**Kick-off: pan-tilt camera gimbal for stratospheric platforms**

Our customer is a start-up that flies imaging payloads under balloons and airships at 15 to 25 km. It has flights sold but nothing to point its cameras with, and wants three units in its users' hands this season. After that we build 20 a year.

The gimbal hangs under the platform. It carries either a payload of 15 kg, bolted on outside, with its centre of mass up to 75 mm beyond the mounting face, or a camera of up to 0.5 kg inside, which ground crews change without touching the wiring.

**Pointing**
- Endless turning in azimuth; tilt from 20 degrees behind straight down up to the horizon.
- 60 degrees per second on both axes, pointing within one arcminute.
- The platform swings up to 10 degrees.
- If power or command is lost, the payload stays where it points.

**Supply**
- 28 V, 400 W at most for everything. An outside payload needs 28 V at 2.5 A and Ethernet.

**Environment**
- -70 to +50 °C in thin air. A warm-up before the first movement is acceptable.
- The parachute opens with 10 g along the vertical. The payload can be pointed straight down beforehand.

**Size and mass**
- 6.5 kg with the small camera fitted.
- Pointing straight down, it must turn inside a 300 mm circle.

**Platform interface, fixed**
- Eight M6 screws on a 200 mm circle, a 50 mm spigot, and a 5 mm pin at 78 mm radius.
- A cable window of 90 x 40 mm, centred 72 mm from the axis.

**Cost**
- €15,000 to build, including any tooling spread over the first year's 20 units.

Materials, processes and suppliers are open. Where cost and mass pull against each other, show me the trade.

---

**What the brief asks of the axes**

- Tilt: the payload face ends up 105.5 mm from the tilt axis. Looking at the horizon, the payload asks 15 × 9.81 × (0.1055 + 0.075) = 26.6 N m, for as long as it looks there.
- Azimuth: gravity acts only when the platform swings. 15 × 9.81 × 0.218 × sin 10° = 5.6 N m.
- Parachute: head and payload, about 17 kg, pull 1.67 kN on the tilt axis. Everything that turns, about 20 kg, pulls 2 kN on the azimuth bearing.

**1. Two arms, leaning**

A single arm is lighter, but the head's middle is 52.5 mm from its bearing: 1.67 kN × 0.0525 = 88 N m on a bearing 5 mm wide. With a second arm, each side carries about 0.83 kN.

The arms lean 15 degrees, which sets the tilt axis 37.5 mm off the azimuth axis. At the horizon the payload face then stands 143 mm out, past the housing's 123 mm radius, so a large payload does not sit under the housing.

**2. Geared drives, with the motor beside the gear**

A direct-drive motor would need current for 26.6 N m all the time it looks sideways, with hardly any air to cool it. I use strain wave gears, which have little play.

A motor in line with the gear loses twice. It gives only 0.11 × 160 = 17.6 N m before losses, and its solid shaft blocks the way for cables through the axis. So the motor stands beside the gear and drives it by a toothed belt, 16 to 40 teeth. This leaves a 12 mm hole for cables through each axis.

| | Azimuth | Tilt |
|---|---|---|
| Needed | 5.6 N m | 26.6 N m |
| Gear, rated / peak | 16 / 37 N m | 28 / 64 N m |
| Motor 0.11 N m × 2.5 × ratio, before losses | 27.5 N m | 44 N m |
| Motor speed at 60°/s | 2,500 rpm | 4,000 rpm |
| Brake 0.14 N m × 2.5 × ratio | 35 N m | 56 N m |

The brake is spring-applied and sits on the motor shaft, where a small one is enough as long as the belt is whole.

**3. One drive design for both axes**

A smaller azimuth drive would save mass. The cost aim decides against it, as long as the mass can come out elsewhere: both axes share motor, brake, bracket, belt, pulleys, input shaft, cable tube and encoder. Gears, input housings, hubs and main bearings differ. Before release the tilt brake will differ too, with the parts it sits on.

**4. Measuring the angle at the output**

The 19-bit encoder ring is clamped to the cable tube, which is pressed into the output hub. It therefore sees the belt's stretch and the gear's error. One step is 21,600 / 524,288 = 0.04 arcminute.

**5. Bearings that survive -70 °C**

Aluminium shrinks about 13 millionths per kelvin more than the stainless bearings.

- Tilt: an aluminium housing would squeeze the 61 mm bearing by 61 × 90 × 13.4 × 10⁻⁶ = 0.07 mm, and aluminium hubs would come loose inside their bearings. Gear housing and both hubs are therefore titanium grade 2.
- Azimuth: the carrier is too large for titanium at this cost. It is 7075, and its bearing seat is a skirt 1 mm thick that gives.
- Idler side: two bolted arms never line up exactly. The ball bearing's cap has 0.5 mm of play, finds its place on the head, and is then clamped. Six M4 at about 3 kN and friction of 0.15 hold 2.7 kN, against 0.83 kN.

**6. A housing that breathes**

A sealed drum would see almost one atmosphere at altitude: π × 0.1185² × 100 kPa = 4.4 kN on its lid. Drum, drive arm and head are instead one room with a membrane vent, so the drum wall can be 2 mm and the lid 2.2 mm. Lip seals, O-rings and gaskets keep weather out.

Heaters with their own thermostats warm gears, boards, camera and window, 55 W in all, before the axes move.

**7. Two ways to carry a payload**

The outside payload is held by four M5 screws on 110 × 52 mm that go through the end plate into the head's shell, so the camera's tray carries none of it. A flush socket beside the window gives power and Ethernet.

The small camera sits on a drawer with the end plate. It slides in on rails, plugs itself in, and hangs on two spring fingers while its four screws are out.

**8. Cables**

A slip ring passes power and data through azimuth. Its rotor leads run down the tube to a plug on the yoke plate. From there the harness runs inside the drive arm and through the tilt tube, where it only twists. A pin in a slot, with silicone pads, limits that travel.

**Making, at 20 a year**

No casting pattern or mould pays back on 20 sets, so the metal parts are cut from stock.

- Turned: drum, finned ring, lid, carrier, turning ring, yoke plate, hubs, gear housing, clamp rings, shafts. Seats that must run true are cut in one chucking where possible.
- Milled: both arms (7075), head halves and end plate (6061), motor brackets. Pocket corners are rounded for the cutter.
- Cut from sheet: bridge, shelf, connector holder, tray, covers, outboard plates. They stay flat.
- Cut from silicone sheet: gaskets and stop pads.
- Bought: gears, motors, brakes, belts, bearings, encoders, slip ring, seals, connectors, heaters, camera.

**Assembly**

1. Build the azimuth unit on its carrier, with boards, motor and slip ring; wire it and screw it into the drum.
2. Push the tilt gear into the drive arm from the head's side; add board and motor.
3. Screw on the head halves, slide on the support arm, then screw the yoke plate with its turning ring to both arms. Clamp the idler cap last.
4. Hang the yoke 60 mm low, plug in the slip ring leads, lift it, and drive six M4 screws from above.
5. Stand the connectors in their holder, close the arm, fit finned ring and lid.
6. Slide in the drawer.

For service, once the gimbal is off its platform, the lid comes off without pulling a cable inside, and the arm cover opens the tilt drive.

**Check against the brief**

The model doesn't have the changes due before release yet: it still has the small tilt brake on the motor shaft, the shallower drive arm and the excess mass.

- 15 kg at 75 mm: not shown yet. It takes 26.6 of the gear's 28 N m; whether the head's own imbalance and the seals' drag fit in the other 1.4 N m has to be worked out. The motor needs 60 % efficiency through belt and gear; to be tested cold.
- Azimuth: met, endless. Tilt: met, -30 to +100 degrees. Stops at -25 and +95 would miss 5 degrees at each end when the platform swings its full 10. A payload that turns inside the 300 mm circle reaches at most 150 - 37.5 = 112.5 mm to the side that rises. At +100 that edge of its face stands 105.5 × sin 10° + 112.5 × cos 10° = 129 mm above the tilt axis, and the housing begins at 140 mm; where a long payload rises higher, it is already past the housing's rim. Whether the cables take the twist in the cold is to be tested.
- 60°/s: to be tested at full load.
- One arcminute: not without calibration. The encoder ring's 0.02 mm of play on its seat can alone put it 0.02 / 19.5 rad = 3.5 arcminutes out, so each encoder must be calibrated on its axis, then tested.
- Holding without power or command: met while the belts are whole, 56 N m against 26.6 and 35 against 5.6.
- Power: met at the rails' rated currents, (2 × 3.3 + 1.9 + 3.6 + 0.5) A × 28 V = 353 W. With both motors at their 4.5 A peak it would be at least 420 W, so each servo board is set to draw no more than 3.3 A from its motor rail.
- Payload supply: met, 2.8 A and Ethernet.
- Camera change: met if the whole drawer is changed, so each camera needs a drawer of its own.
- -70 to +50 °C in thin air: to be tested.
- 10 g: to be tested. Stowed, it asks only about 3 N m of the tilt brake with the platform level, but 15 × 98.1 × (0.1805 × sin 10° + 0.002 × cos 10°) = 49 of its 56 N m at full swing.
- 300 mm circle: met, 265 mm; with a drive arm 15 mm deeper for the tilt brake, 2 × √(73² + 126²) = 291 mm.
- Platform interface: met, with eight M6 on 200 mm, a 50 mm recess, a 5 mm pin hole at 78 mm, and connector nuts that take 77 x 31 mm of the window.
- Mass: **missed**, about 7.4 kg by estimate. The shared drive and the second arm are part of that. Before release 0.9 kg (1.3 kg with a camera of 0.5 kg instead of the model's 0.12 kg), and what the larger tilt brake and its deeper arm add, must come out, mainly from arms, drum and head: a smaller azimuth drive saves only part of the 0.27 kg that gear, motor and brake weigh there. The grams each saves and the euros it costs have to be worked out, so that you can choose.
- €15,000: not costed; parts, boards and assembly must be priced before release. Shared drive parts, flat sheet parts, catalogue gears and no tooling serve it.
- Three units this season: open until delivery times and the changes still due are in a schedule.

A weak spot I don't accept:
- A broken belt frees its axis, because the brake is on the motor side. At the horizon, 15 kg would then swing down on whoever stands there: before release the tilt axis needs a larger brake on the gear's side of the belt, which closes when the belt breaks, and a deeper drive arm, because pulley and encoder leave no room for it now. A test with a cut belt must show that the brake catches 15 kg.

Weak spots I accept:
- At -40 °C the belt keeps an estimated 13 N in each span. Peak motor torque wants 16 N, so the servo boards hold each motor to 0.18 N m, which wants 12 N. That is close for an estimate: the tension must be measured cold before release, and the torque limit lowered if it falls short.
- An outside payload covers the camera's window, so only one of the two works at a time.

design.py (build123d, millimetres) builds the pieces and their assembly, and ends with product, the parts list, where each made piece names the folder of its shop programs. Its other words: bodies: what moves as one, the first standing still; joins: how the copies of a body hold; joints: a tree, each at 0 in the pose drawn; couples: gears, screws, belts and cables; cables: drawn only; order: each copy with the way it comes from, and how far; show: about six seconds of the product at work; stands: false if it is held, hung or bolted down; mounted: what a wall, door or bench holds; yearly: how many are made in a year; spec: the ratings, loads, sizes and flows of such a product; drives: what moves each axis; tools: tool points with their payload; tolerances: datums, sizes and fits that matter, by piece. Part 1 of 4:

FILE: design.py
"""Hanging two-axis gimbal for a stratospheric platform: endless azimuth, elevation between two leaning arms."""
import math
from dataclasses import dataclass, replace
from functools import cache

from build123d import *


UP, DOWN = (0, 0, 1), (0, 0, -1)
PITCH = {2.5: 0.45, 3: 0.5, 4: 0.7, 5: 0.8, 6: 1.0}
CLEAR = {2.5: 2.9, 3: 3.4, 4: 4.5, 5: 5.5}
CAP_HEAD = {2.5: (4.5, 2), 3: (5.5, 2.5), 4: (7, 3), 5: (8.5, 4)}  # ISO 4762: head, key
SUNK_HEAD = {2.5: (5.6, 1.5), 3: (6.72, 2)}  # ISO 10642: head, key
FIT, CLOSE = 0.02, 0.005  # off the radius of a pilot, and of one that centres a gear
EDGE = 0.3  # lead-in chamfer
M4_ROOM = 7.6  # counterbore and access hole for an M4 cap screw
CLAMP_GAP = 0.2  # a clamp ring bears on the bearing only
PRESS, SLIDE = -0.02, 0.02  # on the hole of an m6 dowel
THIN_CORD, THIN_GROOVE = 1, (1.5, 0.75)  # thin O-rings: cord, and width and depth of its groove
WASHER = {3: (7, 0.5), 4: (9, 0.8)}  # ISO 7089
FILM_T, POD = 0.3, (5.4, 8, 2.5)


@dataclass(frozen=True)
class Holes:
    """Like holes: "drill", "ream" or "tap", from their mouths along `into`; head is (d,) countersunk or (d, depth) counterbored."""
    kind: str
    d: float
    mouths: list
    depth: float
    into: tuple = DOWN
    through: bool = False
    head: tuple = ()
    fine: float = 0

    @property
    def pitch(self):
        return self.fine or PITCH[self.d]

    @property
    def core(self):
        return round(self.d - self.pitch, 1 if self.d > 3 else 2) if self.kind == "tap" else round(self.d - 0.2, 1) if self.kind == "ream" else self.d

    @property
    def drilled(self):
        return self.depth + (0 if self.through or self.kind == "drill" else 2 * self.pitch if self.kind == "tap" else 0.7)

    @property
    def from_behind(self):
        """The same through holes, entered at their far ends."""
        return replace(self, mouths=[tuple(Vector(mouth) + Vector(self.into) * self.depth) for mouth in self.mouths], into=tuple(-Vector(self.into)))


@dataclass(frozen=True)
class Gear:
    """A flat strain wave component set. z = 0 is the circular spline's mounting face; screws and two dowels hold the flexspline's boss."""
    size: int
    ratio: int
    torque: tuple  # rated, peak
    spline_r: float
    spline_t: float
    spline_screws: list
    flex_r: float
    flex_face: float
    boss_r: float
    screw: int
    screws: list
    dowels: list
    room_r: float  # round the cup

    @property
    def seat_top(self):
        return self.spline_t + 3

    @property
    def boss_top(self):
        return self.flex_face + FLEX_BOSS_T

    @property
    def spline_taps(self):
        return Holes("tap", 3, at(self.spline_screws, 0), 7.8)

    @property
    def hub_holes(self):
        return [Holes("tap", self.screw, at(self.screws, self.flex_face), 7.1), Holes("ream", 3 + PRESS, at(self.dowels, self.flex_face), FLEX_DOWEL_GRIP)]

    @property
    def input_holes(self):
        flange = INPUT_FLANGE_TOP - self.spline_t
        return [clearance(3, at(self.spline_screws, INPUT_FLANGE_TOP), flange), Holes("tap", 2.5, at(POSTS, INPUT_FLANGE_TOP), flange, through=True)]


def polar(r, angle):
    return (r * math.cos(math.radians(angle)), r * math.sin(math.radians(angle)))


def circle(d, count, start=0):
    return [polar(d / 2, start + k * 360 / count) for k in range(count)]


def at(points, z):
    return [(x, y, z) for x, y in points]


def clearance(size, mouths, depth, into=DOWN, head=()):
    return Holes("drill", CLEAR[size], mouths, depth, into, True, head)


def countersunk(size, mouths, depth, into=DOWN):
    return clearance(size, mouths, depth, into, SUNK_HEAD[size][:1])


# ---- Skeleton. Heights of the base count from the yoke plate's underside.
ARM_LEAN = 15
AXIS_DROP = 140
AXIS_X = -round(AXIS_DROP * math.tan(math.radians(ARM_LEAN)), 1)
ARM_IN = 50  # inner face of each arm
ELEVATION_RANGE = (-30, 100)  # from straight down
GEAR_Z = 54  # azimuth gear's mounting face

# ---- The gears, and the drive parts that both axes share. z = 0 is the circular spline's mounting face, +x points to the motor
AZ_GEAR = Gear(17, 100, (16, 37), 30, 5, circle(54, 8), 21.6, -7.5, 13.6, 3, circle(21, 8), circle(22, 2, 22.5), 23.5)
EL_GEAR = Gear(20, 160, (28, 64), 35, 6, circle(62, 12, 15), 25.7, -8, 16, 4, circle(24, 8), circle(26, 2, 22.5), 28.3)
GEAR_BORE_R, FLEX_BOSS_T, FLEX_DOWEL_L, FLEX_DOWEL_GRIP = 7.5, 2, 8, 6.1
BELT_TEETH, BELT_PITCH, BELT_W, BELT_T = 68, 3, 6, 1.2
WAVE_Z, WAVE_SEAT_Z, WAVE_SEAT_R, WAVE_SCREWS = (0.3, 5), 7.5, 13.5, circle(21, 4, 45)
INPUT_BEARING = (15, 18.5, 4)  # 6706: bore and outer radius, width
INPUT_BEARING_Z = (6.5, 12)
INPUT_FLANGE_TOP, INPUT_NOSE_R, INPUT_TOP, INPUT_SHOULDER_R, INPUT_COLLAR_R, INPUT_WEB_TOP = 9.5, 21, 16, 17.3, 16.2, 12.7
# The pulley stands clear of the shaft, so its screws clamp both inner rings on a spacer. A wave spring under the housing's shoulder preloads the pair
# with 65 N, more than the wave generator's thrust; the lower outer ring slides in its seat.
WHEEL_FOOT, INPUT_SHAFT_TOP = INPUT_WEB_TOP + 0.3, INPUT_TOP - CLAMP_GAP
INPUT_SPRING_T, INPUT_SLIDE_R = 0.7, INPUT_BEARING[1] + 0.015
INPUT_SPRING_WAVES, INPUT_SPRING_STRIP = 6, 0.4
SPACER_Z = (INPUT_BEARING_Z[0] + INPUT_BEARING[2], INPUT_BEARING_Z[1])
INPUT_SHOULDER_Z = (SPACER_Z[0] + INPUT_SPRING_T, SPACER_Z[1])
WHEEL_TEETH, PINION_TEETH, GROOVE_W, GROOVE_DEPTH, TOOTH_TIP = 40, 16, 2, 1.3, 0.15  # HTD 3M
WHEEL_R, PINION_R = (round(n * BELT_PITCH / math.tau - 0.38, 2) for n in (WHEEL_TEETH, PINION_TEETH))
WHEEL_FLANGE_R, WHEEL_Z, WHEEL_WEB_TOP, WHEEL_RECESS_R = 20.5, (16.5, 17.5, 25), 20.5, 15
BELT_Z = 18
MOTOR_X, MOTOR_Z = 58.9, 13.5  # centres for a belt of 204
TUBE_BORE_R, TUBE_COLLAR_R, TUBE_COLLAR_Z, TUBE_R, TUBE_END_R, TUBE_TOP = 6, 8.5, (-20.5, -19), 7.2, 7, 33.5
TUBE_PRESS_R, TUBE_KNURL_Z = GEAR_BORE_R + 0.015, (-17, -11)  # a straight knurl holds it in the hub, hot or cold
ENCODER_HUB_R, ENCODER_Z, ENCODER_RING = 15.5, (26.5, 31.5), (10, 19.5, 2)
TUBE_SHOULDER_Z = ENCODER_Z[0] - 1  # the hub slides 1 either way to set the reading gap; a screw across its slit then clamps it all round the tube
HUB_SLIT, HUB_SCREW, HUB_NOTCH_X = 1.5, (11.3, 4.5, sum(ENCODER_Z) / 2), 8.8  # the screw's head lies in a notch
ENCODER_SCREWS, POSTS, POST_R = circle(25, 3, 60), [polar(24.5, a) for a in (150, 210)], 2.5
READER_Z, READER_T, READER_PLUG_X, READER_PLUG_H = TUBE_TOP + 0.3, 2.5, -24.5, 2.5
INPUT_SHAFT_HOLES = clearance(3, at(WAVE_SCREWS, INPUT_WEB_TOP), INPUT_WEB_TOP - WAVE_SEAT_Z)
WHEEL_HOLES = clearance(3, at(WAVE_SCREWS, WHEEL_WEB_TOP), WHEEL_WEB_TOP - WHEEL_FOOT)
ENCODER_HUB_HOLES = [Holes("tap", 2.5, at(ENCODER_SCREWS, ENCODER_Z[1]), ENCODER_Z[1] - ENCODER_Z[0], through=True),
                     clearance(2.5, [HUB_SCREW], HUB_SCREW[1] - HUB_SLIT / 2, (0, -1, 0)),
                     Holes("tap", 2.5, [(HUB_SCREW[0], -HUB_SLIT / 2, HUB_SCREW[2])], 6, (0, -1, 0))]

# Motor, pinion and brake; z = 0 is the motor's mounting face
MOTOR_R, MOTOR_L, MOTOR_PILOT_R, SHAFT_R, SHAFT_FLAT, SHAFT_L = 21.5, 22, 6.5, 2, 1.5, 29.5
MOTOR_SCREWS, BRAKE_SCREWS, MOTOR_ROOM_R = circle(22, 3), circle(38, 3), MOTOR_R + 1.25
# The bracket slides in its slots until each span of the belt has 25 N (13 N are left at -40 C, the coldest at which it runs), and is then screwed tight.
BRACKET_X, BRACKET_W, BRACKET_T, BRACKET_SLOT, BRAKE_POST_R = (-17, 23), 54.4, 3, 1.5, 3.25
BRACKET_SCREWS = [(x, y) for x in (-12, 12) for y in (-23.5, 23.5)]
BRACKET_FEET = [(MOTOR_X + x, y) for x, y in BRACKET_SCREWS]
# The pinion runs between the motor's bearing and an outboard one, whose plate lines itself up on the shaft and is clamped by the brake's screws.
OUTBOARD_Z, OUTBOARD_T, OUTBOARD_R, OUTBOARD_ARM_W = 16, 3, 8, 7.5
OUTBOARD_BEARING, OUTBOARD_SEAT, OUTBOARD_LIP_R = (SHAFT_R, 4, 2), 2.4, 3.4  # MR84
BRAKE_Z, BRAKE_R, BRAKE_H, BRAKE_FLANGE_R, BRAKE_FLANGE_T = OUTBOARD_Z + OUTBOARD_T, 16, 12, 21.7, 2.5
PINION_Z, PINION_HUB_R, PINION_SET_L = (3.5, 11, OUTBOARD_Z - 0.4), 9, 6
PINION_SET = Holes("tap", 3, [(-PINION_HUB_R, 0, sum(PINION_Z[1:]) / 2)], PINION_HUB_R - SHAFT_R + 0.8, (1, 0, 0), True)
BRACKET_HOLES = [countersunk(3, at(MOTOR_SCREWS, BRACKET_T), BRACKET_T), Holes("tap", 3, at(BRAKE_SCREWS, OUTBOARD_Z), 7.3)]
OUTBOARD_HOLES = [clearance(3, at(BRAKE_SCREWS, BRAKE_Z), OUTBOARD_T), Holes("drill", 2 * OUTBOARD_LIP_R, [(0, 0, BRAKE_Z)], OUTBOARD_T, through=True)]

# ---- Azimuth bearing and slip ring, in the gear's heights
AZ_BEARING, AZ_BEARING_Z = (40, 48, 8), (-27, -19)  # crossed roller 80 x 96 x 8
AZ_SHOULDER_R = (43, 45.2)
AZ_HUB_FACE, AZ_PILOT_R, AZ_WEB_R, AZ_WEB_Z, AZ_CLAMP_T = -32, 30, 27.5, (-20.1, -17), 3
CARRIER_R, CARRIER_Z, DECK_T, TOWER_R = 57, (-28, -11.5), 3, 31.5
AZ_HEATER_Z, AZ_HEATER_WRAP, AZ_POD_WAY = (-9.5, 6.5), 345, 120  # round the carrier's tower
# The pedestal leads the heat of motor and brake to the carrier, and shrouds the rotor; its notch passes the motor's leads.
PEDESTAL_H, PEDESTAL_R, PEDESTAL_LUG_R, PEDESTAL_NOTCH = MOTOR_Z - CARRIER_Z[1], 24.5, 3.7, (4, 17, 5)
PEDESTAL_HOLES = clearance(3, at(BRACKET_SCREWS, 0), PEDESTAL_H)
# At -70 C the carrier shrinks 0.12 more than the bearing, so the seat is a thin skirt that touches at its free end only.
SKIRT_T, SKIRT_GAP, SKIRT_ROOT, SKIRT_LAND, SKIRT_RELIEF = 1, 2, -20.5, -24, 0.2
SPOKE_W, SPOKE_END_W, SPOKE_END_R, SPOKE_END_T = 4, 10, 116, 6
AZ_OUTER_D, AZ_CLAMP_COUNTS = 107.5, (12, 16)
AZ_INNER_SCREWS, AZ_OUTER_SCREWS = (circle(d, count, 180 / count) for d, count in zip((72, AZ_OUTER_D), AZ_CLAMP_COUNTS))
AZ_HUB_SCREWS, AZ_DOWEL = circle(72, 6, 30), [(36, 0)]
BRIDGE_WAY, BRIDGE_POST_L, BRIDGE_T, BRIDGE_W, BRIDGE_TONGUE = 112.5, 55, 4, 43, (41, 27)  # the tongue roofs the belt, between the turning ring's screws
BRIDGE_POSTS = circle(AZ_OUTER_D, 2, BRIDGE_WAY)
BRIDGE_Z = CARRIER_Z[1] + BRIDGE_POST_L
SLIP_R, SLIP_H, SLIP_PILOT_R, SLIP_FLANGE_R, SLIP_FLANGE_T, SLIP_ROTOR_R = 12.5, 30, 11, 22.2, 2.5, 4
ROTOR_END, ROTOR_LUG = TUBE_TOP + 0.8, (10, 2.5, 3)
TAB_T, TAB_PLAY, TAB_BORE_R = 2.5, 0.1, TUBE_END_R + 0.3  # the tab slides down the tube with the encoder
SLIP_SCREWS = circle(35, 3, BRIDGE_WAY)
AZ_HUB_HOLES = [Holes("tap", 3, at(AZ_INNER_SCREWS, AZ_BEARING_Z[1] - CLAMP_GAP), 7.8),
                clearance(4, at(AZ_HUB_SCREWS, AZ_BEARING_Z[1] - CLAMP_GAP), AZ_BEARING_Z[1] - CLAMP_GAP - AZ_HUB_FACE),
                Holes("ream", 4 + SLIDE, at(AZ_DOWEL, AZ_HUB_FACE), 6, UP)]
AZ_INNER_HOLES = [countersunk(3, at(AZ_INNER_SCREWS, AZ_BEARING_Z[1] + AZ_CLAMP_T), AZ_CLAMP_T),
                  Holes("drill", M4_ROOM, at(AZ_HUB_SCREWS, AZ_BEARING_Z[1] + AZ_CLAMP_T), AZ_CLAMP_T, through=True)]
AZ_OUTER_Z = (CARRIER_Z[0] - AZ_CLAMP_T, CARRIER_Z[0] - CLAMP_GAP)
AZ_OUTER_HOLES = countersunk(3, at(AZ_OUTER_SCREWS, AZ_OUTER_Z[0]), AZ_CLAMP_T, UP)
BRIDGE_HOLES = [clearance(3, at(BRIDGE_POSTS, BRIDGE_T), BRIDGE_T), Holes("tap", 3, at(SLIP_SCREWS, BRIDGE_T), BRIDGE_T, through=True)]

# ---- Drum and cap
DRUM_R, DRUM_Z, DRUM_CHAMFER = 123, (15.5, 108.5), (5, 6)
DRUM_WALL, AZ_SEAL = 2, (113, 117, 4)  # lip seal: bore and outer radius, width
LIP_R = AZ_SEAL[1]
LUG_R, LUG_W, LOW_LUG_Z, TOP_LUG_Z, LOW_RIM_R, TOP_RIM_R, LUG_CORNER = 107.5, 10, (21, 28), (96.5, 103.5), 116, 117, 5.5
LUG_COUNT, LOW_LUG_WAY = 8, 22.5
LUG_SCREW_R, LUG_BESIDE = 112, 4  # a dowel or jacking screw stands that many degrees beside a screw, on a wider lug
LOW_LUGS, TOP_LUGS = circle(2 * LUG_SCREW_R, LUG_COUNT, LOW_LUG_WAY), circle(2 * LUG_SCREW_R, LUG_COUNT)
CARRIER_DOWEL_WAY, CAP_DOWEL_WAY, JACK_WAYS = LOW_LUG_WAY + LUG_BESIDE, 90 + LUG_BESIDE, [LUG_BESIDE, 180 + LUG_BESIDE]
CARRIER_DOWEL, CAP_DOWEL, JACKS = ([polar(LUG_SCREW_R, way) for way in ways] for ways in ([CARRIER_DOWEL_WAY], [CAP_DOWEL_WAY], JACK_WAYS))
CLOCK_DOWEL_L, CLOCK_DOWEL_GRIP = 10, 6.5  # three dowels carry the azimuth zero from the platform face to the carrier
FIN_COUNT, FIN_Z, FIN_GAP, FIN_DEPTH = 100, (113, 139), 4.2, 3
FIN_CORNER = 2  # the grooves' corners are round
RING_BORE_R, LID_R, LID_TOP = 118.5, 120, 141
LID_SEAT, LID_FLOOR, LID_RIM_R, LID_RIB, LID_LUG_R, LID_BOSS_Z, LID_CORNER = 134, 138.8, 115, 4, 6, 126, 3.5
LID_SEAL_Z, DRUM_SEAL_Z, LID_SEAL_W, CORD = 136.6, 106, 2, 1.5  # O-rings, stretched 2 % and squeezed 20 %
PLATFORM_D, PLATFORM_PILOT_R, PLATFORM_PILOT_DEPTH, PLATFORM_DOWEL = 200, 25, 4.5, polar(78, 45)  # platform face: 8 M6, pilot 50 H7
SOCKETS, SOCKET_FRONT, SOCKET_TAIL = [(-23, -72), (23, -72)], (11, 10.3), (7, 6.3)  # jam-nut connectors M22 x 1: radius and flat

# ---- Boards: length, width, place on the shelf that the carrier holds
BOARD_T, BOARD_CORNER, BOARD_INSET, PAD_SIZE, PAD_T, PAD_GAP = 1.6, 3, 3.5, 12, 1.2, 1
SERVO_BOARD, CONTROL_BOARD, POWER_BOARD = (42, 52), (42, 56), (44, 64)
SHELF_BOARDS = {"servo": (SERVO_BOARD, 90), "control": (CONTROL_BOARD, 180), "power": (POWER_BOARD, 270)}
SHELF_T, SHELF_RING_R, SHELF_BOARD_R, SHELF_MARGIN, SHELF_WAYS = 2, (47, 63), 80, 2.5, (90, 135, 180, 270)
# The connectors stand in a holder on two posts, wired short. The top plate is lowered over them and its jam nuts draw them up, so no cable hangs on it.
HOLDER_WAYS, HOLDER_POST_L, HOLDER_T, HOLDER_W, HOLDER_EYE_R, HOLDER_PLAY = (225, 315), 80, 2, 12, 12, 0.4
SHELF_SCREWS, HOLDER_POSTS = ([polar(AZ_OUTER_D / 2, way) for way in ways] for ways in (SHELF_WAYS, HOLDER_WAYS))
HOLDER_Z = GEAR_Z + CARRIER_Z[1] + SHELF_T + HOLDER_POST_L
POST_CLIP_R, POST_CLIP_H, POST_CLIP_EYE = 4.2, 6, 7.5
CLINCH_D, CLINCH_L, SHELF_PAD_T = 4.2, 5, 3.5
PLINTH_R, BOARD_HOLE, BOARD_HEATER, BOARD_POD_Y = 7.5, 2.7, (26, 50), -18
SERVO_PLUGS = {"power": (-6, 21.4), "heaters": (8.45, 21.4), "brake": (3.3, -21.6), "motor": (-16.3, 0), "bus": (-16.6, -13), "halls": (-6.5, -21.6), "encoder": (16.6, 0.4)}
POWER_PLUGS = {"supply": (0, -26.5), "controller": (-17.5, -16), "azimuth": (2.5, 27.3), "slip ring": (-17.3, 13.5)}
CONTROL_PLUGS = {"power": (4, 23.5), "platform": (0, -23.5), "azimuth": (-16.6, -6), "slip ring": (-16.6, 6)}


def board_screws(size):
    return [(i * (size[0] / 2 - BOARD_INSET), j * (size[1] / 2 - BOARD_INSET)) for i in (-1, 1) for j in (-1, 1)]


def turn(point, angle):
    return polar(math.hypot(*point), math.degrees(math.atan2(point[1], point[0])) + angle)


CLINCHES = [turn((SHELF_BOARD_R + x, y), way) for size, way in SHELF_BOARDS.values() for x, y in board_screws(size)]
SHELF_HOLES = Holes("drill", CLINCH_D, at(CLINCHES, SHELF_T), SHELF_T, through=True)
TOP_LUG_T, LOW_LUG_T = TOP_LUG_Z[1] - TOP_LUG_Z[0], LOW_LUG_Z[1] - LOW_LUG_Z[0]
DRUM_HOLES = {"top": [Holes("tap", 4, at(TOP_LUGS, TOP_LUG_Z[1]), TOP_LUG_T, through=True), Holes("ream", 4 + SLIDE, at(CAP_DOWEL, TOP_LUG_Z[1]), TOP_LUG_T, through=True)],
              "low": [Holes("tap", 4, at(LOW_LUGS, LOW_LUG_Z[0]), LOW_LUG_T, UP, True), Holes("ream", 4 + PRESS, at(CARRIER_DOWEL, LOW_LUG_Z[0]), LOW_LUG_T, UP, True)]}
RING_HOLES = [clearance(4, at(TOP_LUGS, LID_SEAT), LID_SEAT - TOP_LUG_Z[1]), Holes("ream", 4 + PRESS, at(CAP_DOWEL, LID_SEAT), LID_SEAT - TOP_LUG_Z[1], through=True)]
LID_HOLES = [clearance(4, at(TOP_LUGS, LID_TOP), LID_TOP - LID_SEAT, head=(M4_ROOM, 4.3)),
             Holes("tap", 6, at(circle(PLATFORM_D, LUG_COUNT), LID_TOP), 10),
             Holes("ream", 5, at([PLATFORM_DOWEL], LID_TOP), 4),
             Holes("tap", 4, at(JACKS, LID_TOP), LID_TOP - LID_SEAT, through=True),
             Holes("ream", 4 + SLIDE, at(CAP_DOWEL, LID_SEAT), CLOCK_DOWEL_L - CLOCK_DOWEL_GRIP + 0.4, UP)]
SPOKE_SEAT = LOW_LUG_Z[1] - GEAR_Z
CARRIER_HOLES = [AZ_GEAR.spline_taps, Holes("tap", 3, at(BRACKET_FEET + BRIDGE_POSTS + SHELF_SCREWS + HOLDER_POSTS, CARRIER_Z[1]), 7.3),
                 clearance(4, at(LOW_LUGS, SPOKE_SEAT + SPOKE_END_T), SPOKE_END_T), Holes("tap", 3, at(AZ_OUTER_SCREWS, CARRIER_Z[0]), 7.8, UP),
                 Holes("drill", M4_ROOM, at(AZ_HUB_SCREWS, CARRIER_Z[1] - DECK_T), DECK_T, UP, True),
                 Holes("ream", 4 + SLIDE, at(CARRIER_DOWEL, SPOKE_SEAT), SPOKE_END_T, UP, True)]

# ---- Yoke plate and turning ring
PLATE_R, PLATE_T, PLATE_CHAMFER, RING_SHOWS = 117, 13, 1.2, 2
RIM_SCREW_R, RIM_WAYS = 110, [side + way for side in (90, 270) for way in (-68, -25, 25, 68)]
RIM_SCREWS = [polar(RIM_SCREW_R, way) for way in RIM_WAYS]
CENTRE_SCREWS, CENTRE_BOSS_R = [polar(48, way) for way in RIM_WAYS], 3.5  # they take the plate's load straight to the hub
YOKE_SEAL_R, SLOT_LIP = 115.2, (2, 2)  # O-ring between plate and ring; width and height of the lip round the cable slot
PLATE_FLOOR, PLATE_PAD, PLATE_RIM_R, PLATE_RIB, PLATE_CORNERS, PLATE_PILOT_H, PLATE_NOTCH = 2, 5, 114, 3, (5.5, 12), 2, 16
COLLAR_R, COLLAR_TOP, TURN_TOP, TURN_HUB_R, TURN_SPOKE, TURN_STEP_R = (110.5, AZ_SEAL[0]), 20.3, GEAR_Z + AZ_HUB_FACE, 43, 9, 104
TURN_HOLES = [Holes("tap", 3, at(RIM_SCREWS, PLATE_T), COLLAR_TOP - PLATE_T, UP, True),
              Holes("tap", 4, at(AZ_HUB_SCREWS, PLATE_T), TURN_TOP - PLATE_T, UP, True),
              Holes("ream", 4 + PRESS, at(AZ_DOWEL, PLATE_T), TURN_TOP - PLATE_T, UP, True),
              clearance(3, at(CENTRE_SCREWS, TURN_TOP), TURN_TOP - PLATE_T, head=(6, 3.2))]

# ---- Arms. z = 0 is the inner face, the origin lies on the elevation axis, y points up.
ARM_R, ARM_T, ARM_CHAMFER, ARM_WAY = 38.5, 58, 2, 90 - ARM_LEAN
COVER_R, COVER_T, COVER_TOP, COVER_CORNER, COVER_EDGE = 35.5, 3, AXIS_DROP - 3.5, 5, 1
COVER_SCREW_R, COVER_SCREW_TOP, COVER_SCREWS_A_SIDE = 31, AXIS_DROP - 9.5, 5
BAY_R, BAY_TOP, BAY_BOSS_R, BAY_CORNER, ARM_FLOOR, GASKET_R, GASKET_T, GASKET_SEAT = 32.5, AXIS_DROP - 13, 3.3, 5.5, 3.2, 34.5, 1, 0.8
EL_GEAR_Z, SERVO_S, SERVO_Z, SERVO_BAY_S, WELL_WINDOW = 12.5, 103, 9, 76, 20
SERVO_WELL = (30, 38)  # the cross under the board clears every pin and peg of its plugs
LEDGE_Z, SERVO_BAY_R = EL_GEAR_Z + MOTOR_Z, SERVO_BOARD[1] / 2 + 1.5
VENT_PLACE, VENT_PITCH = (129, -17), 0.75  # membrane vent M6 x 0.75 on the inner face, under the yoke plate
SUPPORT_T, FLANGE_W, FLANGE_T, FLANGE_CHAMFER, WEB_T = 57, 72, 8, 1, 7
SUPPORT_COVER_W, SUPPORT_COVER_R, SUPPORT_COVER_T = FLANGE_W - 2 * FLANGE_CHAMFER, 36.3, 2
WEB_CORNER, FLANGE_CHAMFER_S = 7.5, 30  # the web blends into the boss, and the chamfer stops short of it
BOSS_BORE_R, BOSS_WALL, RECESS_W, RECESS_S, RECESS_DEPTH, SUPPORT_SCREW_ACROSS = 35, 12, 56, (42, 122), 6, 31.5
IDLER_BEARING, IDLER_Z, IDLER_LIP_R, SPRING_T = (10, 16, 7), (-8.5, -1.5), 12.5, 2  # 6804
IDLER_SEAT_R, JOURNAL_R = IDLER_BEARING[1] + 0.025, IDLER_BEARING[0] + 0.005  # the outer ring still slides at -70 C
# The idler cap is the bearing's seat. It floats in the arm until the yoke is screwed up, and lines itself up on the head; six screws then clamp it,
# and hold 2.7 kN by friction
IDLER_CAP_R, IDLER_CAP_T, IDLER_CUP_R, IDLER_FLOAT, IDLER_LIP_T = 26.5, 2.5, 18, 0.5, 1
IDLER_CAP_SCREWS, BOSS_SCREWS = circle(44, 6, 15), circle(64.4, 4, ARM_WAY + 45)
STOP_R, STOP_WAY, STOP_PIN, STOP_SLOT, STOP_DEPTH, STOP_PAD_R, STOP_PAD_T, STOP_PAST = 31, 270, 8, 9.2, 9.5, 5.4, 4, 3
STOP_PIN_L, STOP_GRIP, STOP_BOSS = 22, 11, (7.5, 29.5)  # 2.1 kN at peak torque
STOP_SQUEEZE = 1.5  # then the pin meets the slot's metal end, which lies under the pad
STOP_PADS, STOP_ENDS = ((STOP_WAY - ELEVATION_RANGE[1] - past, STOP_WAY - ELEVATION_RANGE[0] + past) for more in (STOP_PAD_R, STOP_SQUEEZE - STOP_SLOT / 2)
                        for past in [STOP_PAST + math.degrees((STOP_PIN / 2 + more) / STOP_R)])


def along(s, across=0):
    """A point s up an arm from the elevation axis."""
    return turn((s, across), ARM_WAY)


def screws_along(across, start, count):
    """A row of screws, from start to the top of a cover."""
    run = (COVER_SCREW_TOP - along(0, across)[1]) / math.sin(math.radians(ARM_WAY))
    return [along(start + (run - start) * k / (count - 1), across) for k in range(count)]


def cover_screws():
    return [along(*polar(COVER_SCREW_R, way)) for way in (150, 210)] + [p for side in (-1, 1) for p in screws_along(side * COVER_SCREW_R, 0, COVER_SCREWS_A_SIDE)]


def root(points):
    """Points of an arm's root face, given across the azimuth axis and by depth."""
    return [(x - AXIS_X, AXIS_DROP, z) for x, z in points]


INTO_ROOT = (0, -1, 0)
DRIVE_ROOT_SCREWS, DRIVE_ROOT_DOWELS, CABLE_SLOT = [(-15, 10), (15, 10), (-22, 47), (22, 47)], [(-21, 29), (21, 29)], (16, 30, 29)
SUPPORT_ROOT_SCREWS, SUPPORT_ROOT_DOWELS = ([(x, FLANGE_T / 2 - SUPPORT_T) for x in xs] for xs in ((-20, 0, 20), (-10, 10)))
WEB_SCREWS = [(-1, -6), (-1, -26)]
HOUSING_SCREW_R, HOUSING_WAYS = 41.5, (-50, -30, 30, 50)  # the gear fills the arm's round end, so its screws stand toward the root
HOUSING_SCREWS = [polar(HOUSING_SCREW_R, way) for way in HOUSING_WAYS]
SUPPORT_SIDE_SCREWS = [p for side in (-1, 1) for p in screws_along(side * SUPPORT_SCREW_ACROSS, 20, 3)[1:]]
SERVO_SCREWS = [along(SERVO_S + x, y) for x, y in board_screws(SERVO_BOARD)]
COVER_HOLES = countersunk(3, at(cover_screws(), COVER_T), COVER_T)
DRIVE_ARM_HOLES = {
    "bay": [Holes("tap", 3, at(cover_screws(), ARM_T - GASKET_SEAT), 7), Holes("tap", 3, at([along(*p) for p in BRACKET_FEET], LEDGE_Z), 7.8),
            Holes("tap", 2.5, at(SERVO_SCREWS, SERVO_Z), 5.2)],
    "inner": [Holes("tap", 4, at([along(*p) for p in HOUSING_SCREWS], 0), 8.6, UP), Holes("tap", 6, at([along(*VENT_PLACE)], 0), SERVO_Z, UP, True, fine=VENT_PITCH)],
    "root": [Holes("tap", 5, root(DRIVE_ROOT_SCREWS), 8.3, INTO_ROOT), Holes("ream", 4 + PRESS, root(DRIVE_ROOT_DOWELS), 6.5, INTO_ROOT)]}
SUPPORT_ARM_HOLES = {
    "outer": [Holes("tap", 2.5, at(BOSS_SCREWS + SUPPORT_SIDE_SCREWS, -SUPPORT_T), 4.7, UP), Holes("tap", 4, at(IDLER_CAP_SCREWS, -BOSS_WALL), 7.8, UP)],
    "root": [Holes("tap", 5, root(SUPPORT_ROOT_SCREWS), 8.3, INTO_ROOT), Holes("tap", 3, root(WEB_SCREWS), 5.8, INTO_ROOT),
             Holes("ream", 4 + PRESS, root(SUPPORT_ROOT_DOWELS), 6.5, INTO_ROOT)]}
IDLER_CAP_HOLES = Holes("drill", 4 + 2 * IDLER_FLOAT, at(IDLER_CAP_SCREWS, -BOSS_WALL - IDLER_CAP_T), IDLER_CAP_T, UP, True)
SUPPORT_COVER_HOLES = countersunk(2.5, at(BOSS_SCREWS + SUPPORT_SIDE_SCREWS, 0), SUPPORT_COVER_T, UP)


def under_plate(points, side):
    return [(x, side * ARM_IN - z) for x, z in points]


ROOT_DOWELS = under_plate(DRIVE_ROOT_DOWELS, -1) + under_plate(SUPPORT_ROOT_DOWELS, 1)
PLATE_HOLES = [clearance(5, at(under_plate(DRIVE_ROOT_SCREWS, -1) + under_plate(SUPPORT_ROOT_SCREWS, 1), PLATE_PAD), PLATE_PAD),
               clearance(3, at(under_plate(WEB_SCREWS, 1), PLATE_PAD), PLATE_PAD),
               Holes("ream", 4 + SLIDE, at(ROOT_DOWELS, PLATE_PAD), PLATE_PAD, through=True), Holes("ream", 4 + SLIDE, at(AZ_DOWEL, PLATE_T), 5),
               Holes("tap", 3, at(CENTRE_SCREWS, PLATE_T), 7.3), countersunk(3, at(RIM_SCREWS, 0), PLATE_T, UP)]

# ---- Elevation cartridge, in the gear's heights
EL_BEARING, EL_BEARING_Z, EL_SHOULDER_R = (25, 30.5, 5), (-15.5, -10.5), 27  # crossed roller 50 x 61 x 5
HOUSING_R, HOUSING_FLANGE_R, HOUSING_FLANGE_T, HOUSING_LUG_W, HOUSING_FACE, EL_CLAMP_T = 36.5, 37.5, 2.5, 10, -16.5, 2.5
HOUSING_PILOT_R = HOUSING_R - 2 * FIT  # the arm shrinks onto it at -70 C
HOUSING_SEAL_R, HOUSING_SEAL_Z = HOUSING_R - THIN_GROOVE[1], (-11, -11 + THIN_GROOVE[0])
# The heater lies in a groove of the housing, shut in by the arm; its pod and leads lie in a notch.
HEATER_GROOVE_R, HEATER_GROOVE_Z, EL_HEATER_Z, EL_HEATER_WRAP, EL_POD_WAY, POD_NOTCH = HOUSING_R - 0.6, (-8.5, 0), (-8.25, -0.25), 316, 30, (37.5, 5)
EL_HUB_FACE, EL_PILOT_R, EL_PILOT_H = -20.5, 11, 3
EL_SEAL = (EL_SHOULDER_R, 29.5, 2.5)  # lip seal: bore and outer radius, width
EL_INNER_SCREWS, EL_OUTER_SCREWS = circle(43, 4, -ARM_WAY), circle(67, 8, 7.5)
HEAD_SCREW_D = 41
HEAD_SCREWS, HEAD_DOWEL = circle(HEAD_SCREW_D, 8, 22.5 - ARM_WAY), [polar(HEAD_SCREW_D / 2, 45 - ARM_WAY)]
HOUSING_HOLES = [EL_GEAR.spline_taps, clearance(4, at(HOUSING_SCREWS, -EL_GEAR_Z - HOUSING_FLANGE_T), HOUSING_FLANGE_T, UP),
                 Holes("tap", 2.5, at(EL_OUTER_SCREWS, HOUSING_FACE), 5.7, UP)]
DRIVE_HUB_HOLES = [Holes("tap", 2.5, at(EL_INNER_SCREWS, EL_BEARING_Z[1] - CLAMP_GAP), 6.2),
                   Holes("tap", 4, at(HEAD_SCREWS, EL_HUB_FACE), EL_BEARING_Z[1] - CLAMP_GAP - EL_HUB_FACE, UP, True),
                   Holes("ream", 3 + PRESS, at(HEAD_DOWEL, EL_HUB_FACE), 5.5, UP)]
EL_INNER_HOLES = countersunk(2.5, at(EL_INNER_SCREWS, EL_BEARING_Z[1] + EL_CLAMP_T), EL_CLAMP_T)
EL_OUTER_Z = (EL_HUB_FACE + 0.8, HOUSING_FACE - CLAMP_GAP)
EL_OUTER_HOLES = countersunk(2.5, at(EL_OUTER_SCREWS, EL_OUTER_Z[0]), EL_OUTER_Z[1] - EL_OUTER_Z[0], UP)

# ---- Head. The origin lies on the elevation axis where the halves meet, +z toward the drive arm, y up.
HEAD_R, HEAD_HALF, HEAD_X, HEAD_BELOW, HEAD_ARC_Y, HEAD_EDGE = 60, 45, 2, 103, 60, 0.4
HEAD_Y = HEAD_HALF - ARM_IN - EL_HUB_FACE - EL_GEAR_Z
RIM_GROOVES, RIM_PITCH, RIM_GROOVE_W, RIM_GROOVE_DEPTH = 9, 10.4, 4, 2.5
SIDE_GROOVES, SIDE_FIRST, SIDE_PITCH, SIDE_GROOVE_W, SIDE_GROOVE_DEPTH = 6, 17.5, 7, 4.5, 1.2
SIDE_GROOVE_R, HUB_LAND_R = 54.6, 30  # where the side grooves end
HEAD_RIM, HEAD_FLOOR, HEAD_PAD, HEAD_PAD_R, HEAD_BOSS_R, HEAD_CORNER, HEAD_MOUTH = 4, 42, 38, (25, 23), 4.6, 5.5, 96
MOUTH_Z, MOUTH_RIM = 40, 5  # a rim inside the mouth gives the drawer's seal its land
JOINT_R, JOINT_LOW, JOINT_PAD_R = HEAD_R - 7.5, 16 - HEAD_BELOW, 2.9  # the halves meet on pads, which set the squeeze of the gasket
JOINT_SCREWS = [(HEAD_X + i * JOINT_R, y) for i in (-1, 1) for y in (JOINT_LOW, -10)] + [(HEAD_X + x, HEAD_ARC_Y + y) for x, y in (polar(JOINT_R, a) for a in (20, 90, 160))]
JOINT_DOWELS = [(HEAD_X + JOINT_R, -50), (HEAD_X - JOINT_R, 35)]
END_T, END_INSET = 2.5, (5, 4.5)
END_SCREWS = [(i * (HEAD_R - END_INSET[0]), j * (HEAD_HALF - END_INSET[1])) for i in (-1, 1) for j in (-1, 1)]
# Payload flange: four M5 into the shell through the end plate, two pin holes 4 H7, and a flush socket M12, Y-coded, for power and Ethernet
FLANGE_X = HEAD_R - END_INSET[0]
FLANGE_SCREWS, FLANGE_PINS = [(i * FLANGE_X, j * 2.5 * RIM_PITCH) for i in (-1, 1) for j in (-1, 1)], [(i * FLANGE_X, 1.5 * RIM_PITCH) for i in (-1, 1)]
OUTLET, OUTLET_THREAD, OUTLET_BOSS = (36, 27), (16, 1.5), (20, 15.5)  # the boss reaches from that corner to the ridge
END_DOWELS, END_DOWEL_OUT = [(i * FLANGE_X, -1.5 * RIM_PITCH) for i in (-1, 1)], 2.3  # both stand in the drive half, so the drawer seats one way round only
END_SEAL, END_SEAL_CORNER, END_GROOVE = (100.4, 83.8), 3, (2, 1.15)  # squeezed 23 %, with 0.9 of land each side
RIDGE_W, RIDGE_PLAY, BOSS_CORNER, GASKET_PROUD = 2, 0.3, 3.2, 0.2  # the ridges stiffen the plate along its seal, which crosses the ends of the shell's gasket
GLASS_R, GLASS_T, APERTURE_R, GLASS_SEAT, WINDOW_BOSS_R, WINDOW_SEAL_R = 22, 3, 17.5, 2, 30, 19.75
GLASS_Z, GLASS_GAP = GLASS_SEAT + 0.25, 0.25  # the glass floats between its seal and a retainer that insulates, so that its heater warms nothing else
WINDOW_TOP, WINDOW_GROOVE_Z, WINDOW_GROOVE_W = GLASS_Z + GLASS_T + FILM_T, GLASS_Z - 0.8 * CORD, 2.3
RETAINER_SCREWS, RETAINER_BORE_R, RETAINER_T, WINDOW_HEATER_R = circle(52, 4, 45), 20.5, 3, (APERTURE_R + 1, GLASS_R)
WINDOW_POD_X, RETAINER_NOTCH = -WINDOW_HEATER_R[0] - POD[0] / 2, (26, 12)
# End plate, tray and camera are one drawer. It runs in two rails, plugs itself in, and hangs on two spring fingers until its four screws are in
TRAY_Z, TRAY_T, TRAY_Y, TRAY_W, TRAY_WINDOW = 22, 3, (-94, 102), 70, (44, 88, 18)
FOOT, FOOT_X, FOOT_PITCH, FOOT_SCREW_H = (16, 6.5, 18), 34, 8, 13.5
FEET = [(side * FOOT_X, -TRAY_Z - TRAY_T - FOOT[1] / 2) for side in (-1, 1)]
TRAY_SCREWS, TRAY_DOWELS = ([(HEAD_X + side * (FOOT_X + out * FOOT_PITCH / 2), FOOT_SCREW_H - HEAD_BELOW) for side in (-1, 1)] for out in (-1, 1))
FINGER_Y, FINGER_W, FINGER_SLOT, BARB_Y, BARB_H, BARB_TOP, BARB_RAMP = (-69, -13), 2.5, 1.7, -65, 1.6, 1.5, 30
RAIL_Y, RAIL_LIP, RAIL_BACK, RAIL_H, RAIL_PLAY, RAIL_NOTCH = (-82, 84), 3, 6, 7.5, 0.3, (BARB_H, 6.4)
RAIL_FLARE, RAIL_FLARE_L, RAIL_MOUTH_H, RAIL_SCREW_YS, RAIL_POST_R = 2.5, 10, 11, (-30, 56), 6
RAIL_X, RAIL_Z = TRAY_W / 2 + RAIL_PLAY, TRAY_Z + TRAY_T / 2
RAIL_POSTS = [(HEAD_X + side * (RAIL_X + RAIL_BACK / 2), y) for side in (-1, 1) for y in RAIL_SCREW_YS]
DOCK, DOCK_NOSE, DOCK_EAR, DOCK_PITCH, DOCK_Y, DOCK_Z = (20, 10, 8), (14, 5, 4), 2.5, 26, -58, 33  # blind-mate pair; its halves meet at DOCK_Y, and its screws lie under the plain band
PLUG_SCREWS, SOCKET_SCREWS = ([(i * DOCK_PITCH / 2, DOCK_Y + side * (DOCK[1] / 2 + 0.2)) for i in (-1, 1)] for side in (-1, 1))
LEAD_HOLES, LEAD_HOLE_R, CAMERA_SOCKET = [(HEAD_X + side * 25.5, -79.5) for side in (-1, 1)], 3, (HEAD_X, -81)
CAMERA, CAMERA_Y, CAMERA_HEATER, CAMERA_POD_Y = (41, 68, 2 * TRAY_Z), -60, (25, 40), -14  # example payload
CLIP, CLIP_WALL, HEAD_CLIP_Y, YOKE_CLIP_Y = (16, 8, 8), 1, -32, -50
HARNESS_PLUG_R, HARNESS_PLUG_L, HARNESS_PLUG_H, HARNESS_PLUG_S, HARNESS_Z, BRIDGE_PLUG_R = 5, 18, 8.5, 21, 40, 36  # it passes grommet and cable tube
YOKE_PLUG_Y, LOOP_R = -14, 12.5  # the slip ring's leads make a loop under the hub, so the yoke is plugged in while it hangs 60 low
CAMERA_DOWELS = [(HEAD_X + side * 14, CAMERA_Y - side * 11) for side in (-1, 1)]
CAMERA_SCREWS = [(HEAD_X + x, CAMERA_Y + y) for x in (-14, 14) for y in (-20, 20)]
WEIGHT, WEIGHT_Y, WEIGHT_SLOT, WEIGHT_COUNT = (52, 40, 3), 82, 10, 3
WEIGHT_SCREWS = [(HEAD_X + x, WEIGHT_Y) for x in (-14, 14)]
IMU, IMU_Y, IMU_EAR = (22, 24, 9), 44, 2
IMU_SCREWS = [(0, IMU_Y + y) for y in (-9, 9)]
STUB_R, STUB_FLANGE_R, STUB_FLANGE_T, STUB_BORE_R, STUB_SCREWS = 11.9, 21, 2.5, 8, circle(34, 4, 45)
SUPPORT_Z = HEAD_Y - ARM_IN


def end_face(points):
    """Points of the end plate, on the shell's end."""
    return [(HEAD_X + x, -HEAD_BELOW, -y) for x, y in points]


def end_taps(side):
    own = lambda points: end_face(p for p in points if side * p[1] < 0)
    return [Holes("tap", 2.5, own(END_SCREWS), 6.3, (0, 1, 0)), Holes("tap", 5, own(FLANGE_SCREWS), 8, (0, 1, 0))]


DRIVE_HALF_HOLES = {
    "inner": [Holes("tap", 3, at(JOINT_SCREWS, 0), 7, UP), Holes("ream", 3 + PRESS, at(JOINT_DOWELS, 0), 5.5, UP),
              Holes("tap", 3, at(RAIL_POSTS, RAIL_Z + RAIL_H / 2), 7.8, UP), Holes("tap", 2.5, at(IMU_SCREWS + SOCKET_SCREWS, HEAD_PAD), 4.3, UP),
              clearance(4, at([along(*p) for p in HEAD_SCREWS], HEAD_PAD), HEAD_HALF - HEAD_PAD, UP)],
    "outer": [Holes("ream", 3 + SLIDE, at([along(*p) for p in HEAD_DOWEL], HEAD_HALF), HEAD_HALF - HEAD_PAD, through=True)],
    "end": [*end_taps(1), Holes("ream", 3 + PRESS, end_face(END_DOWELS), 6.2, (0, 1, 0))]}
IDLER_HALF_HOLES = {
    "inner": [Holes("ream", 3 + SLIDE, at(JOINT_DOWELS, 0), 5.5)],
    "outer": [clearance(3, at(JOINT_SCREWS, -HEAD_HALF), HEAD_HALF, UP, (6, HEAD_HALF - 14)), Holes("tap", 3, at(STUB_SCREWS, -HEAD_HALF), HEAD_HALF - HEAD_PAD, UP, True),
              Holes("ream", STOP_PIN + PRESS, at([polar(STOP_R, STOP_WAY)], -HEAD_HALF), STOP_GRIP, UP)],
    "end": end_taps(-1)}
STUB_HOLES = clearance(3, at(STUB_SCREWS, STUB_FLANGE_T - HEAD_PAD), STUB_FLANGE_T)
FOOT_BACK = -TRAY_Z - TRAY_T - FOOT[1]

END_HOLES = {
    "face": [clearance(2.5, at(END_SCREWS, -END_T), END_T, UP), clearance(5, at(FLANGE_SCREWS, -END_T), END_T, UP),
             Holes("ream", 3 + SLIDE, at(END_DOWELS, -END_T), END_T, UP, True), Holes("ream", 4, at(FLANGE_PINS, -END_T), END_T, UP, True),
             Holes("tap", OUTLET_THREAD[0], at([OUTLET], -END_T), END_T + WINDOW_TOP, UP, True, fine=OUTLET_THREAD[1])],
    "inner": [Holes("tap", 2.5, at(RETAINER_SCREWS, WINDOW_TOP), 5.7), Holes("tap", 3, [(x - HEAD_X, FOOT_BACK, FOOT_SCREW_H) for x, _ in TRAY_SCREWS], FOOT[1], (0, 1, 0), True),
              Holes("ream", 3 + PRESS, [(x - HEAD_X, FOOT_BACK, FOOT_SCREW_H) for x, _ in TRAY_DOWELS], FOOT[1], (0, 1, 0), True)]}
RETAINER_HOLES = clearance(2.5, at(RETAINER_SCREWS, RETAINER_T), RETAINER_T)
TRAY_HOLES = [Holes(kind, d, at(points, TRAY_T), TRAY_T, through=True) for kind, d, points in (
    ("tap", 3, WEIGHT_SCREWS), ("tap", 2.5, PLUG_SCREWS), ("ream", 3 + SLIDE, TRAY_DOWELS), ("ream", 3 + PRESS, CAMERA_DOWELS))]
RAIL_HOLES = clearance(3, at([(RAIL_BACK / 2, y) for y in RAIL_SCREW_YS], RAIL_H / 2), RAIL_H)

# ---- Sections of the turned pieces: (radius, height), and a chamfer where there is a third number.
DRUM_SECTION = [(LIP_R, DRUM_Z[0], EDGE), (DRUM_R - DRUM_CHAMFER[0], DRUM_Z[0]), (DRUM_R, DRUM_Z[0] + DRUM_CHAMFER[1]), (DRUM_R, DRUM_Z[1]),
                (DRUM_R - DRUM_WALL, DRUM_Z[1], 0.5), (DRUM_R - DRUM_WALL, TOP_LUG_Z[1]), (LUG_R, TOP_LUG_Z[1]), (LUG_R, TOP_LUG_Z[0]),
                (DRUM_R - DRUM_WALL, TOP_LUG_Z[0]), (DRUM_R - DRUM_WALL, LOW_LUG_Z[1]), (LUG_R, LOW_LUG_Z[1]), (LUG_R, LOW_LUG_Z[0]), (LIP_R, LOW_LUG_Z[0])]
RING_SPIGOT_R, DRUM_SEAL_R = DRUM_R - DRUM_WALL - 2 * FIT, DRUM_R - DRUM_WALL - 0.8 * CORD
RING_SECTION = [(LUG_R, TOP_LUG_Z[1]), (RING_SPIGOT_R, TOP_LUG_Z[1], EDGE), (RING_SPIGOT_R, DRUM_SEAL_Z - LID_SEAL_W / 2), (DRUM_SEAL_R, DRUM_SEAL_Z - LID_SEAL_W / 2),
                (DRUM_SEAL_R, DRUM_SEAL_Z + LID_SEAL_W / 2), (RING_SPIGOT_R, DRUM_SEAL_Z + LID_SEAL_W / 2), (RING_SPIGOT_R, DRUM_Z[1] + 0.1),
                (DRUM_R, DRUM_Z[1] + 0.1), (DRUM_R, FIN_Z[1]), (RING_BORE_R, FIN_Z[1], 0.5), (RING_BORE_R, LID_SEAT), (LUG_R, LID_SEAT)]
LID_SPIGOT_R, LID_SEAL_R = RING_BORE_R - 2 * FIT, RING_BORE_R - 0.8 * CORD
LID_SECTION = [(0, LID_SEAT), (LID_SPIGOT_R, LID_SEAT, 0.5), (LID_SPIGOT_R, LID_SEAL_Z - LID_SEAL_W / 2), (LID_SEAL_R, LID_SEAL_Z - LID_SEAL_W / 2),
               (LID_SEAL_R, LID_SEAL_Z + LID_SEAL_W / 2), (LID_SPIGOT_R, LID_SEAL_Z + LID_SEAL_W / 2), (LID_SPIGOT_R, FIN_Z[1] + 0.2),
               (LID_R, FIN_Z[1] + 0.2), (LID_R, LID_TOP, EDGE), (PLATFORM_PILOT_R, LID_TOP, 0.5), (PLATFORM_PILOT_R, LID_TOP - PLATFORM_PILOT_DEPTH),
               (0, LID_TOP - PLATFORM_PILOT_DEPTH)]
CARRIER_SECTION = [(AZ_BEARING[1], CARRIER_Z[0], EDGE), (LUG_R - 2 * FIT, CARRIER_Z[0], 0.5), (LUG_R - 2 * FIT, SPOKE_SEAT), (SPOKE_END_R, SPOKE_SEAT),
                   (SPOKE_END_R, SPOKE_SEAT + SPOKE_END_T), (LUG_R - 1, SPOKE_SEAT + SPOKE_END_T), (80, CARRIER_Z[1]), (TOWER_R, CARRIER_Z[1]),
                   (TOWER_R, AZ_GEAR.seat_top, EDGE), (AZ_GEAR.spline_r, AZ_GEAR.seat_top, EDGE), (AZ_GEAR.spline_r, 0), (AZ_GEAR.room_r, 0), (AZ_GEAR.room_r, CARRIER_Z[1] - DECK_T),
                   (AZ_SHOULDER_R[1], CARRIER_Z[1] - DECK_T), (AZ_SHOULDER_R[1], AZ_BEARING_Z[1]), (AZ_BEARING[1] + SKIRT_RELIEF, AZ_BEARING_Z[1]),
                   (AZ_BEARING[1] + SKIRT_RELIEF, SKIRT_LAND), (AZ_BEARING[1], SKIRT_LAND)]
AZ_HUB_CORE, EL_HUB_CORE = ([(gear.boss_r - FIT, gear.flex_face, EDGE), (GEAR_BORE_R, gear.flex_face), (GEAR_BORE_R, TUBE_COLLAR_Z[1], EDGE), (TUBE_COLLAR_R + 0.5, TUBE_COLLAR_Z[1])]
                            for gear in (AZ_GEAR, EL_GEAR))
AZ_HUB_SECTION = [(AZ_WEB_R, AZ_HUB_FACE - 2.5), (AZ_PILOT_R - FIT, AZ_HUB_FACE - 2.5, EDGE), (AZ_PILOT_R - FIT, AZ_HUB_FACE), (AZ_SHOULDER_R[0], AZ_HUB_FACE, EDGE),
                  (AZ_SHOULDER_R[0], AZ_BEARING_Z[0]), (AZ_BEARING[0], AZ_BEARING_Z[0]), (AZ_BEARING[0], AZ_BEARING_Z[1] - CLAMP_GAP, EDGE),
                  (AZ_PILOT_R - FIT, AZ_BEARING_Z[1] - CLAMP_GAP), (AZ_PILOT_R - FIT, AZ_WEB_Z[1], EDGE), (AZ_GEAR.boss_r - FIT, AZ_WEB_Z[1]), *AZ_HUB_CORE,
                  (TUBE_COLLAR_R + 0.5, AZ_WEB_Z[0]), (AZ_WEB_R, AZ_WEB_Z[0])]
AZ_INNER_SECTION = [(AZ_PILOT_R, AZ_BEARING_Z[1], EDGE), (AZ_SHOULDER_R[0], AZ_BEARING_Z[1]), (AZ_SHOULDER_R[0], AZ_BEARING_Z[1] + AZ_CLAMP_T, EDGE),
                    (AZ_PILOT_R, AZ_BEARING_Z[1] + AZ_CLAMP_T)]
AZ_OUTER_SECTION = [(AZ_SHOULDER_R[1], AZ_OUTER_Z[0]), (CARRIER_R + 0.5, AZ_OUTER_Z[0], EDGE), (CARRIER_R + 0.5, AZ_OUTER_Z[1]), (AZ_BEARING[1] - FIT, AZ_OUTER_Z[1]),
                    (AZ_BEARING[1] - FIT, AZ_BEARING_Z[0], EDGE), (AZ_SHOULDER_R[1], AZ_BEARING_Z[0])]
TURN_SECTION = [(AZ_PILOT_R, PLATE_T, EDGE), (PLATE_R, PLATE_T, 0.2), (PLATE_R, PLATE_T + RING_SHOWS), (COLLAR_R[1], PLATE_T + RING_SHOWS),
                (COLLAR_R[1], COLLAR_TOP, 1), (TURN_STEP_R, COLLAR_TOP), (TURN_STEP_R - 2, TURN_TOP), (AZ_PILOT_R, TURN_TOP, EDGE)]
PLATE_PILOT_R = AZ_PILOT_R - 2 * FIT
PLATE_SECTION = [(0, 0), (PLATE_R, 0, PLATE_CHAMFER), (PLATE_R, PLATE_T, 0.2), (PLATE_PILOT_R, PLATE_T), (PLATE_PILOT_R, PLATE_T + PLATE_PILOT_H, EDGE),
                 (AZ_WEB_R, PLATE_T + PLATE_PILOT_H), (AZ_WEB_R, PLATE_FLOOR), (0, PLATE_FLOOR)]
HOUSING_LUG_R = HOUSING_SCREW_R + HOUSING_LUG_W / 2
HOUSING_GROOVES = [(HOUSING_SEAL_R, HOUSING_SEAL_Z), (HEATER_GROOVE_R, HEATER_GROOVE_Z)]
HOUSING_SECTION = [(EL_BEARING[1], HOUSING_FACE, EDGE), (HOUSING_PILOT_R, HOUSING_FACE), (HOUSING_PILOT_R, -EL_GEAR_Z - HOUSING_FLANGE_T),
                   (HOUSING_LUG_R, -EL_GEAR_Z - HOUSING_FLANGE_T), (HOUSING_LUG_R, -EL_GEAR_Z), (HOUSING_PILOT_R, -EL_GEAR_Z),
                   *[corner for r, (low, high) in HOUSING_GROOVES for corner in ((HOUSING_PILOT_R, low), (r, low), (r, high), (HOUSING_PILOT_R, high))],
                   (HOUSING_PILOT_R, EL_GEAR.seat_top, 0.5), (EL_GEAR.spline_r, EL_GEAR.seat_top, EDGE), (EL_GEAR.spline_r, 0), (EL_GEAR.room_r, 0),
                   (EL_GEAR.room_r, EL_BEARING_Z[1]), (EL_BEARING[1], EL_BEARING_Z[1])]
DRIVE_HUB_SECTION = [(TUBE_COLLAR_R + 0.5, EL_HUB_FACE - EL_PILOT_H, EDGE), (EL_PILOT_R - FIT, EL_HUB_FACE - EL_PILOT_H, EDGE), (EL_PILOT_R - FIT, EL_HUB_FACE),
                     (EL_SHOULDER_R, EL_HUB_FACE, 0.5), (EL_SHOULDER_R, EL_BEARING_Z[0]),
                     (EL_BEARING[0], EL_BEARING_Z[0]), (EL_BEARING[0], EL_BEARING_Z[1] - CLAMP_GAP, EDGE), (EL_GEAR.boss_r - FIT, EL_BEARING_Z[1] - CLAMP_GAP), *EL_HUB_CORE]
EL_INNER_SECTION = [(EL_GEAR.boss_r, EL_BEARING_Z[1], EDGE), (EL_SHOULDER_R, EL_BEARING_Z[1]), (EL_SHOULDER_R, EL_BEARING_Z[1] + EL_CLAMP_T, EDGE),
                    (EL_GEAR.boss_r, EL_BEARING_Z[1] + EL_CLAMP_T)]
EL_OUTER_SECTION = [(EL_SEAL[1], EL_OUTER_Z[0], EDGE), (HOUSING_R + 0.2, EL_OUTER_Z[0]), (HOUSING_R + 0.2, EL_OUTER_Z[1]), (EL_BEARING[1] - FIT, EL_OUTER_Z[1]),
                    (EL_BEARING[1] - FIT, EL_BEARING_Z[0], EDGE), (EL_GEAR.room_r, EL_BEARING_Z[0]), (EL_GEAR.room_r, EL_OUTER_Z[0] + EL_SEAL[2]),
                    (EL_SEAL[1], EL_OUTER_Z[0] + EL_SEAL[2])]
AZ_INPUT_SECTION, EL_INPUT_SECTION = (
    [(gear.flex_r + 0.9, gear.spline_t), (gear.spline_r - CLOSE, gear.spline_t, EDGE), (gear.spline_r - CLOSE, INPUT_FLANGE_TOP), (INPUT_NOSE_R, INPUT_FLANGE_TOP),
     (INPUT_NOSE_R, INPUT_TOP, EDGE), (INPUT_BEARING[1], INPUT_TOP, EDGE), (INPUT_BEARING[1], INPUT_SHOULDER_Z[1]), (INPUT_SHOULDER_R, INPUT_SHOULDER_Z[1]),
     (INPUT_SHOULDER_R, INPUT_SHOULDER_Z[0]), (INPUT_SLIDE_R, INPUT_SHOULDER_Z[0]), (INPUT_SLIDE_R, gear.spline_t + 0.7, EDGE), (gear.flex_r + 0.9, gear.spline_t + 0.7)]
    for gear in (AZ_GEAR, EL_GEAR))
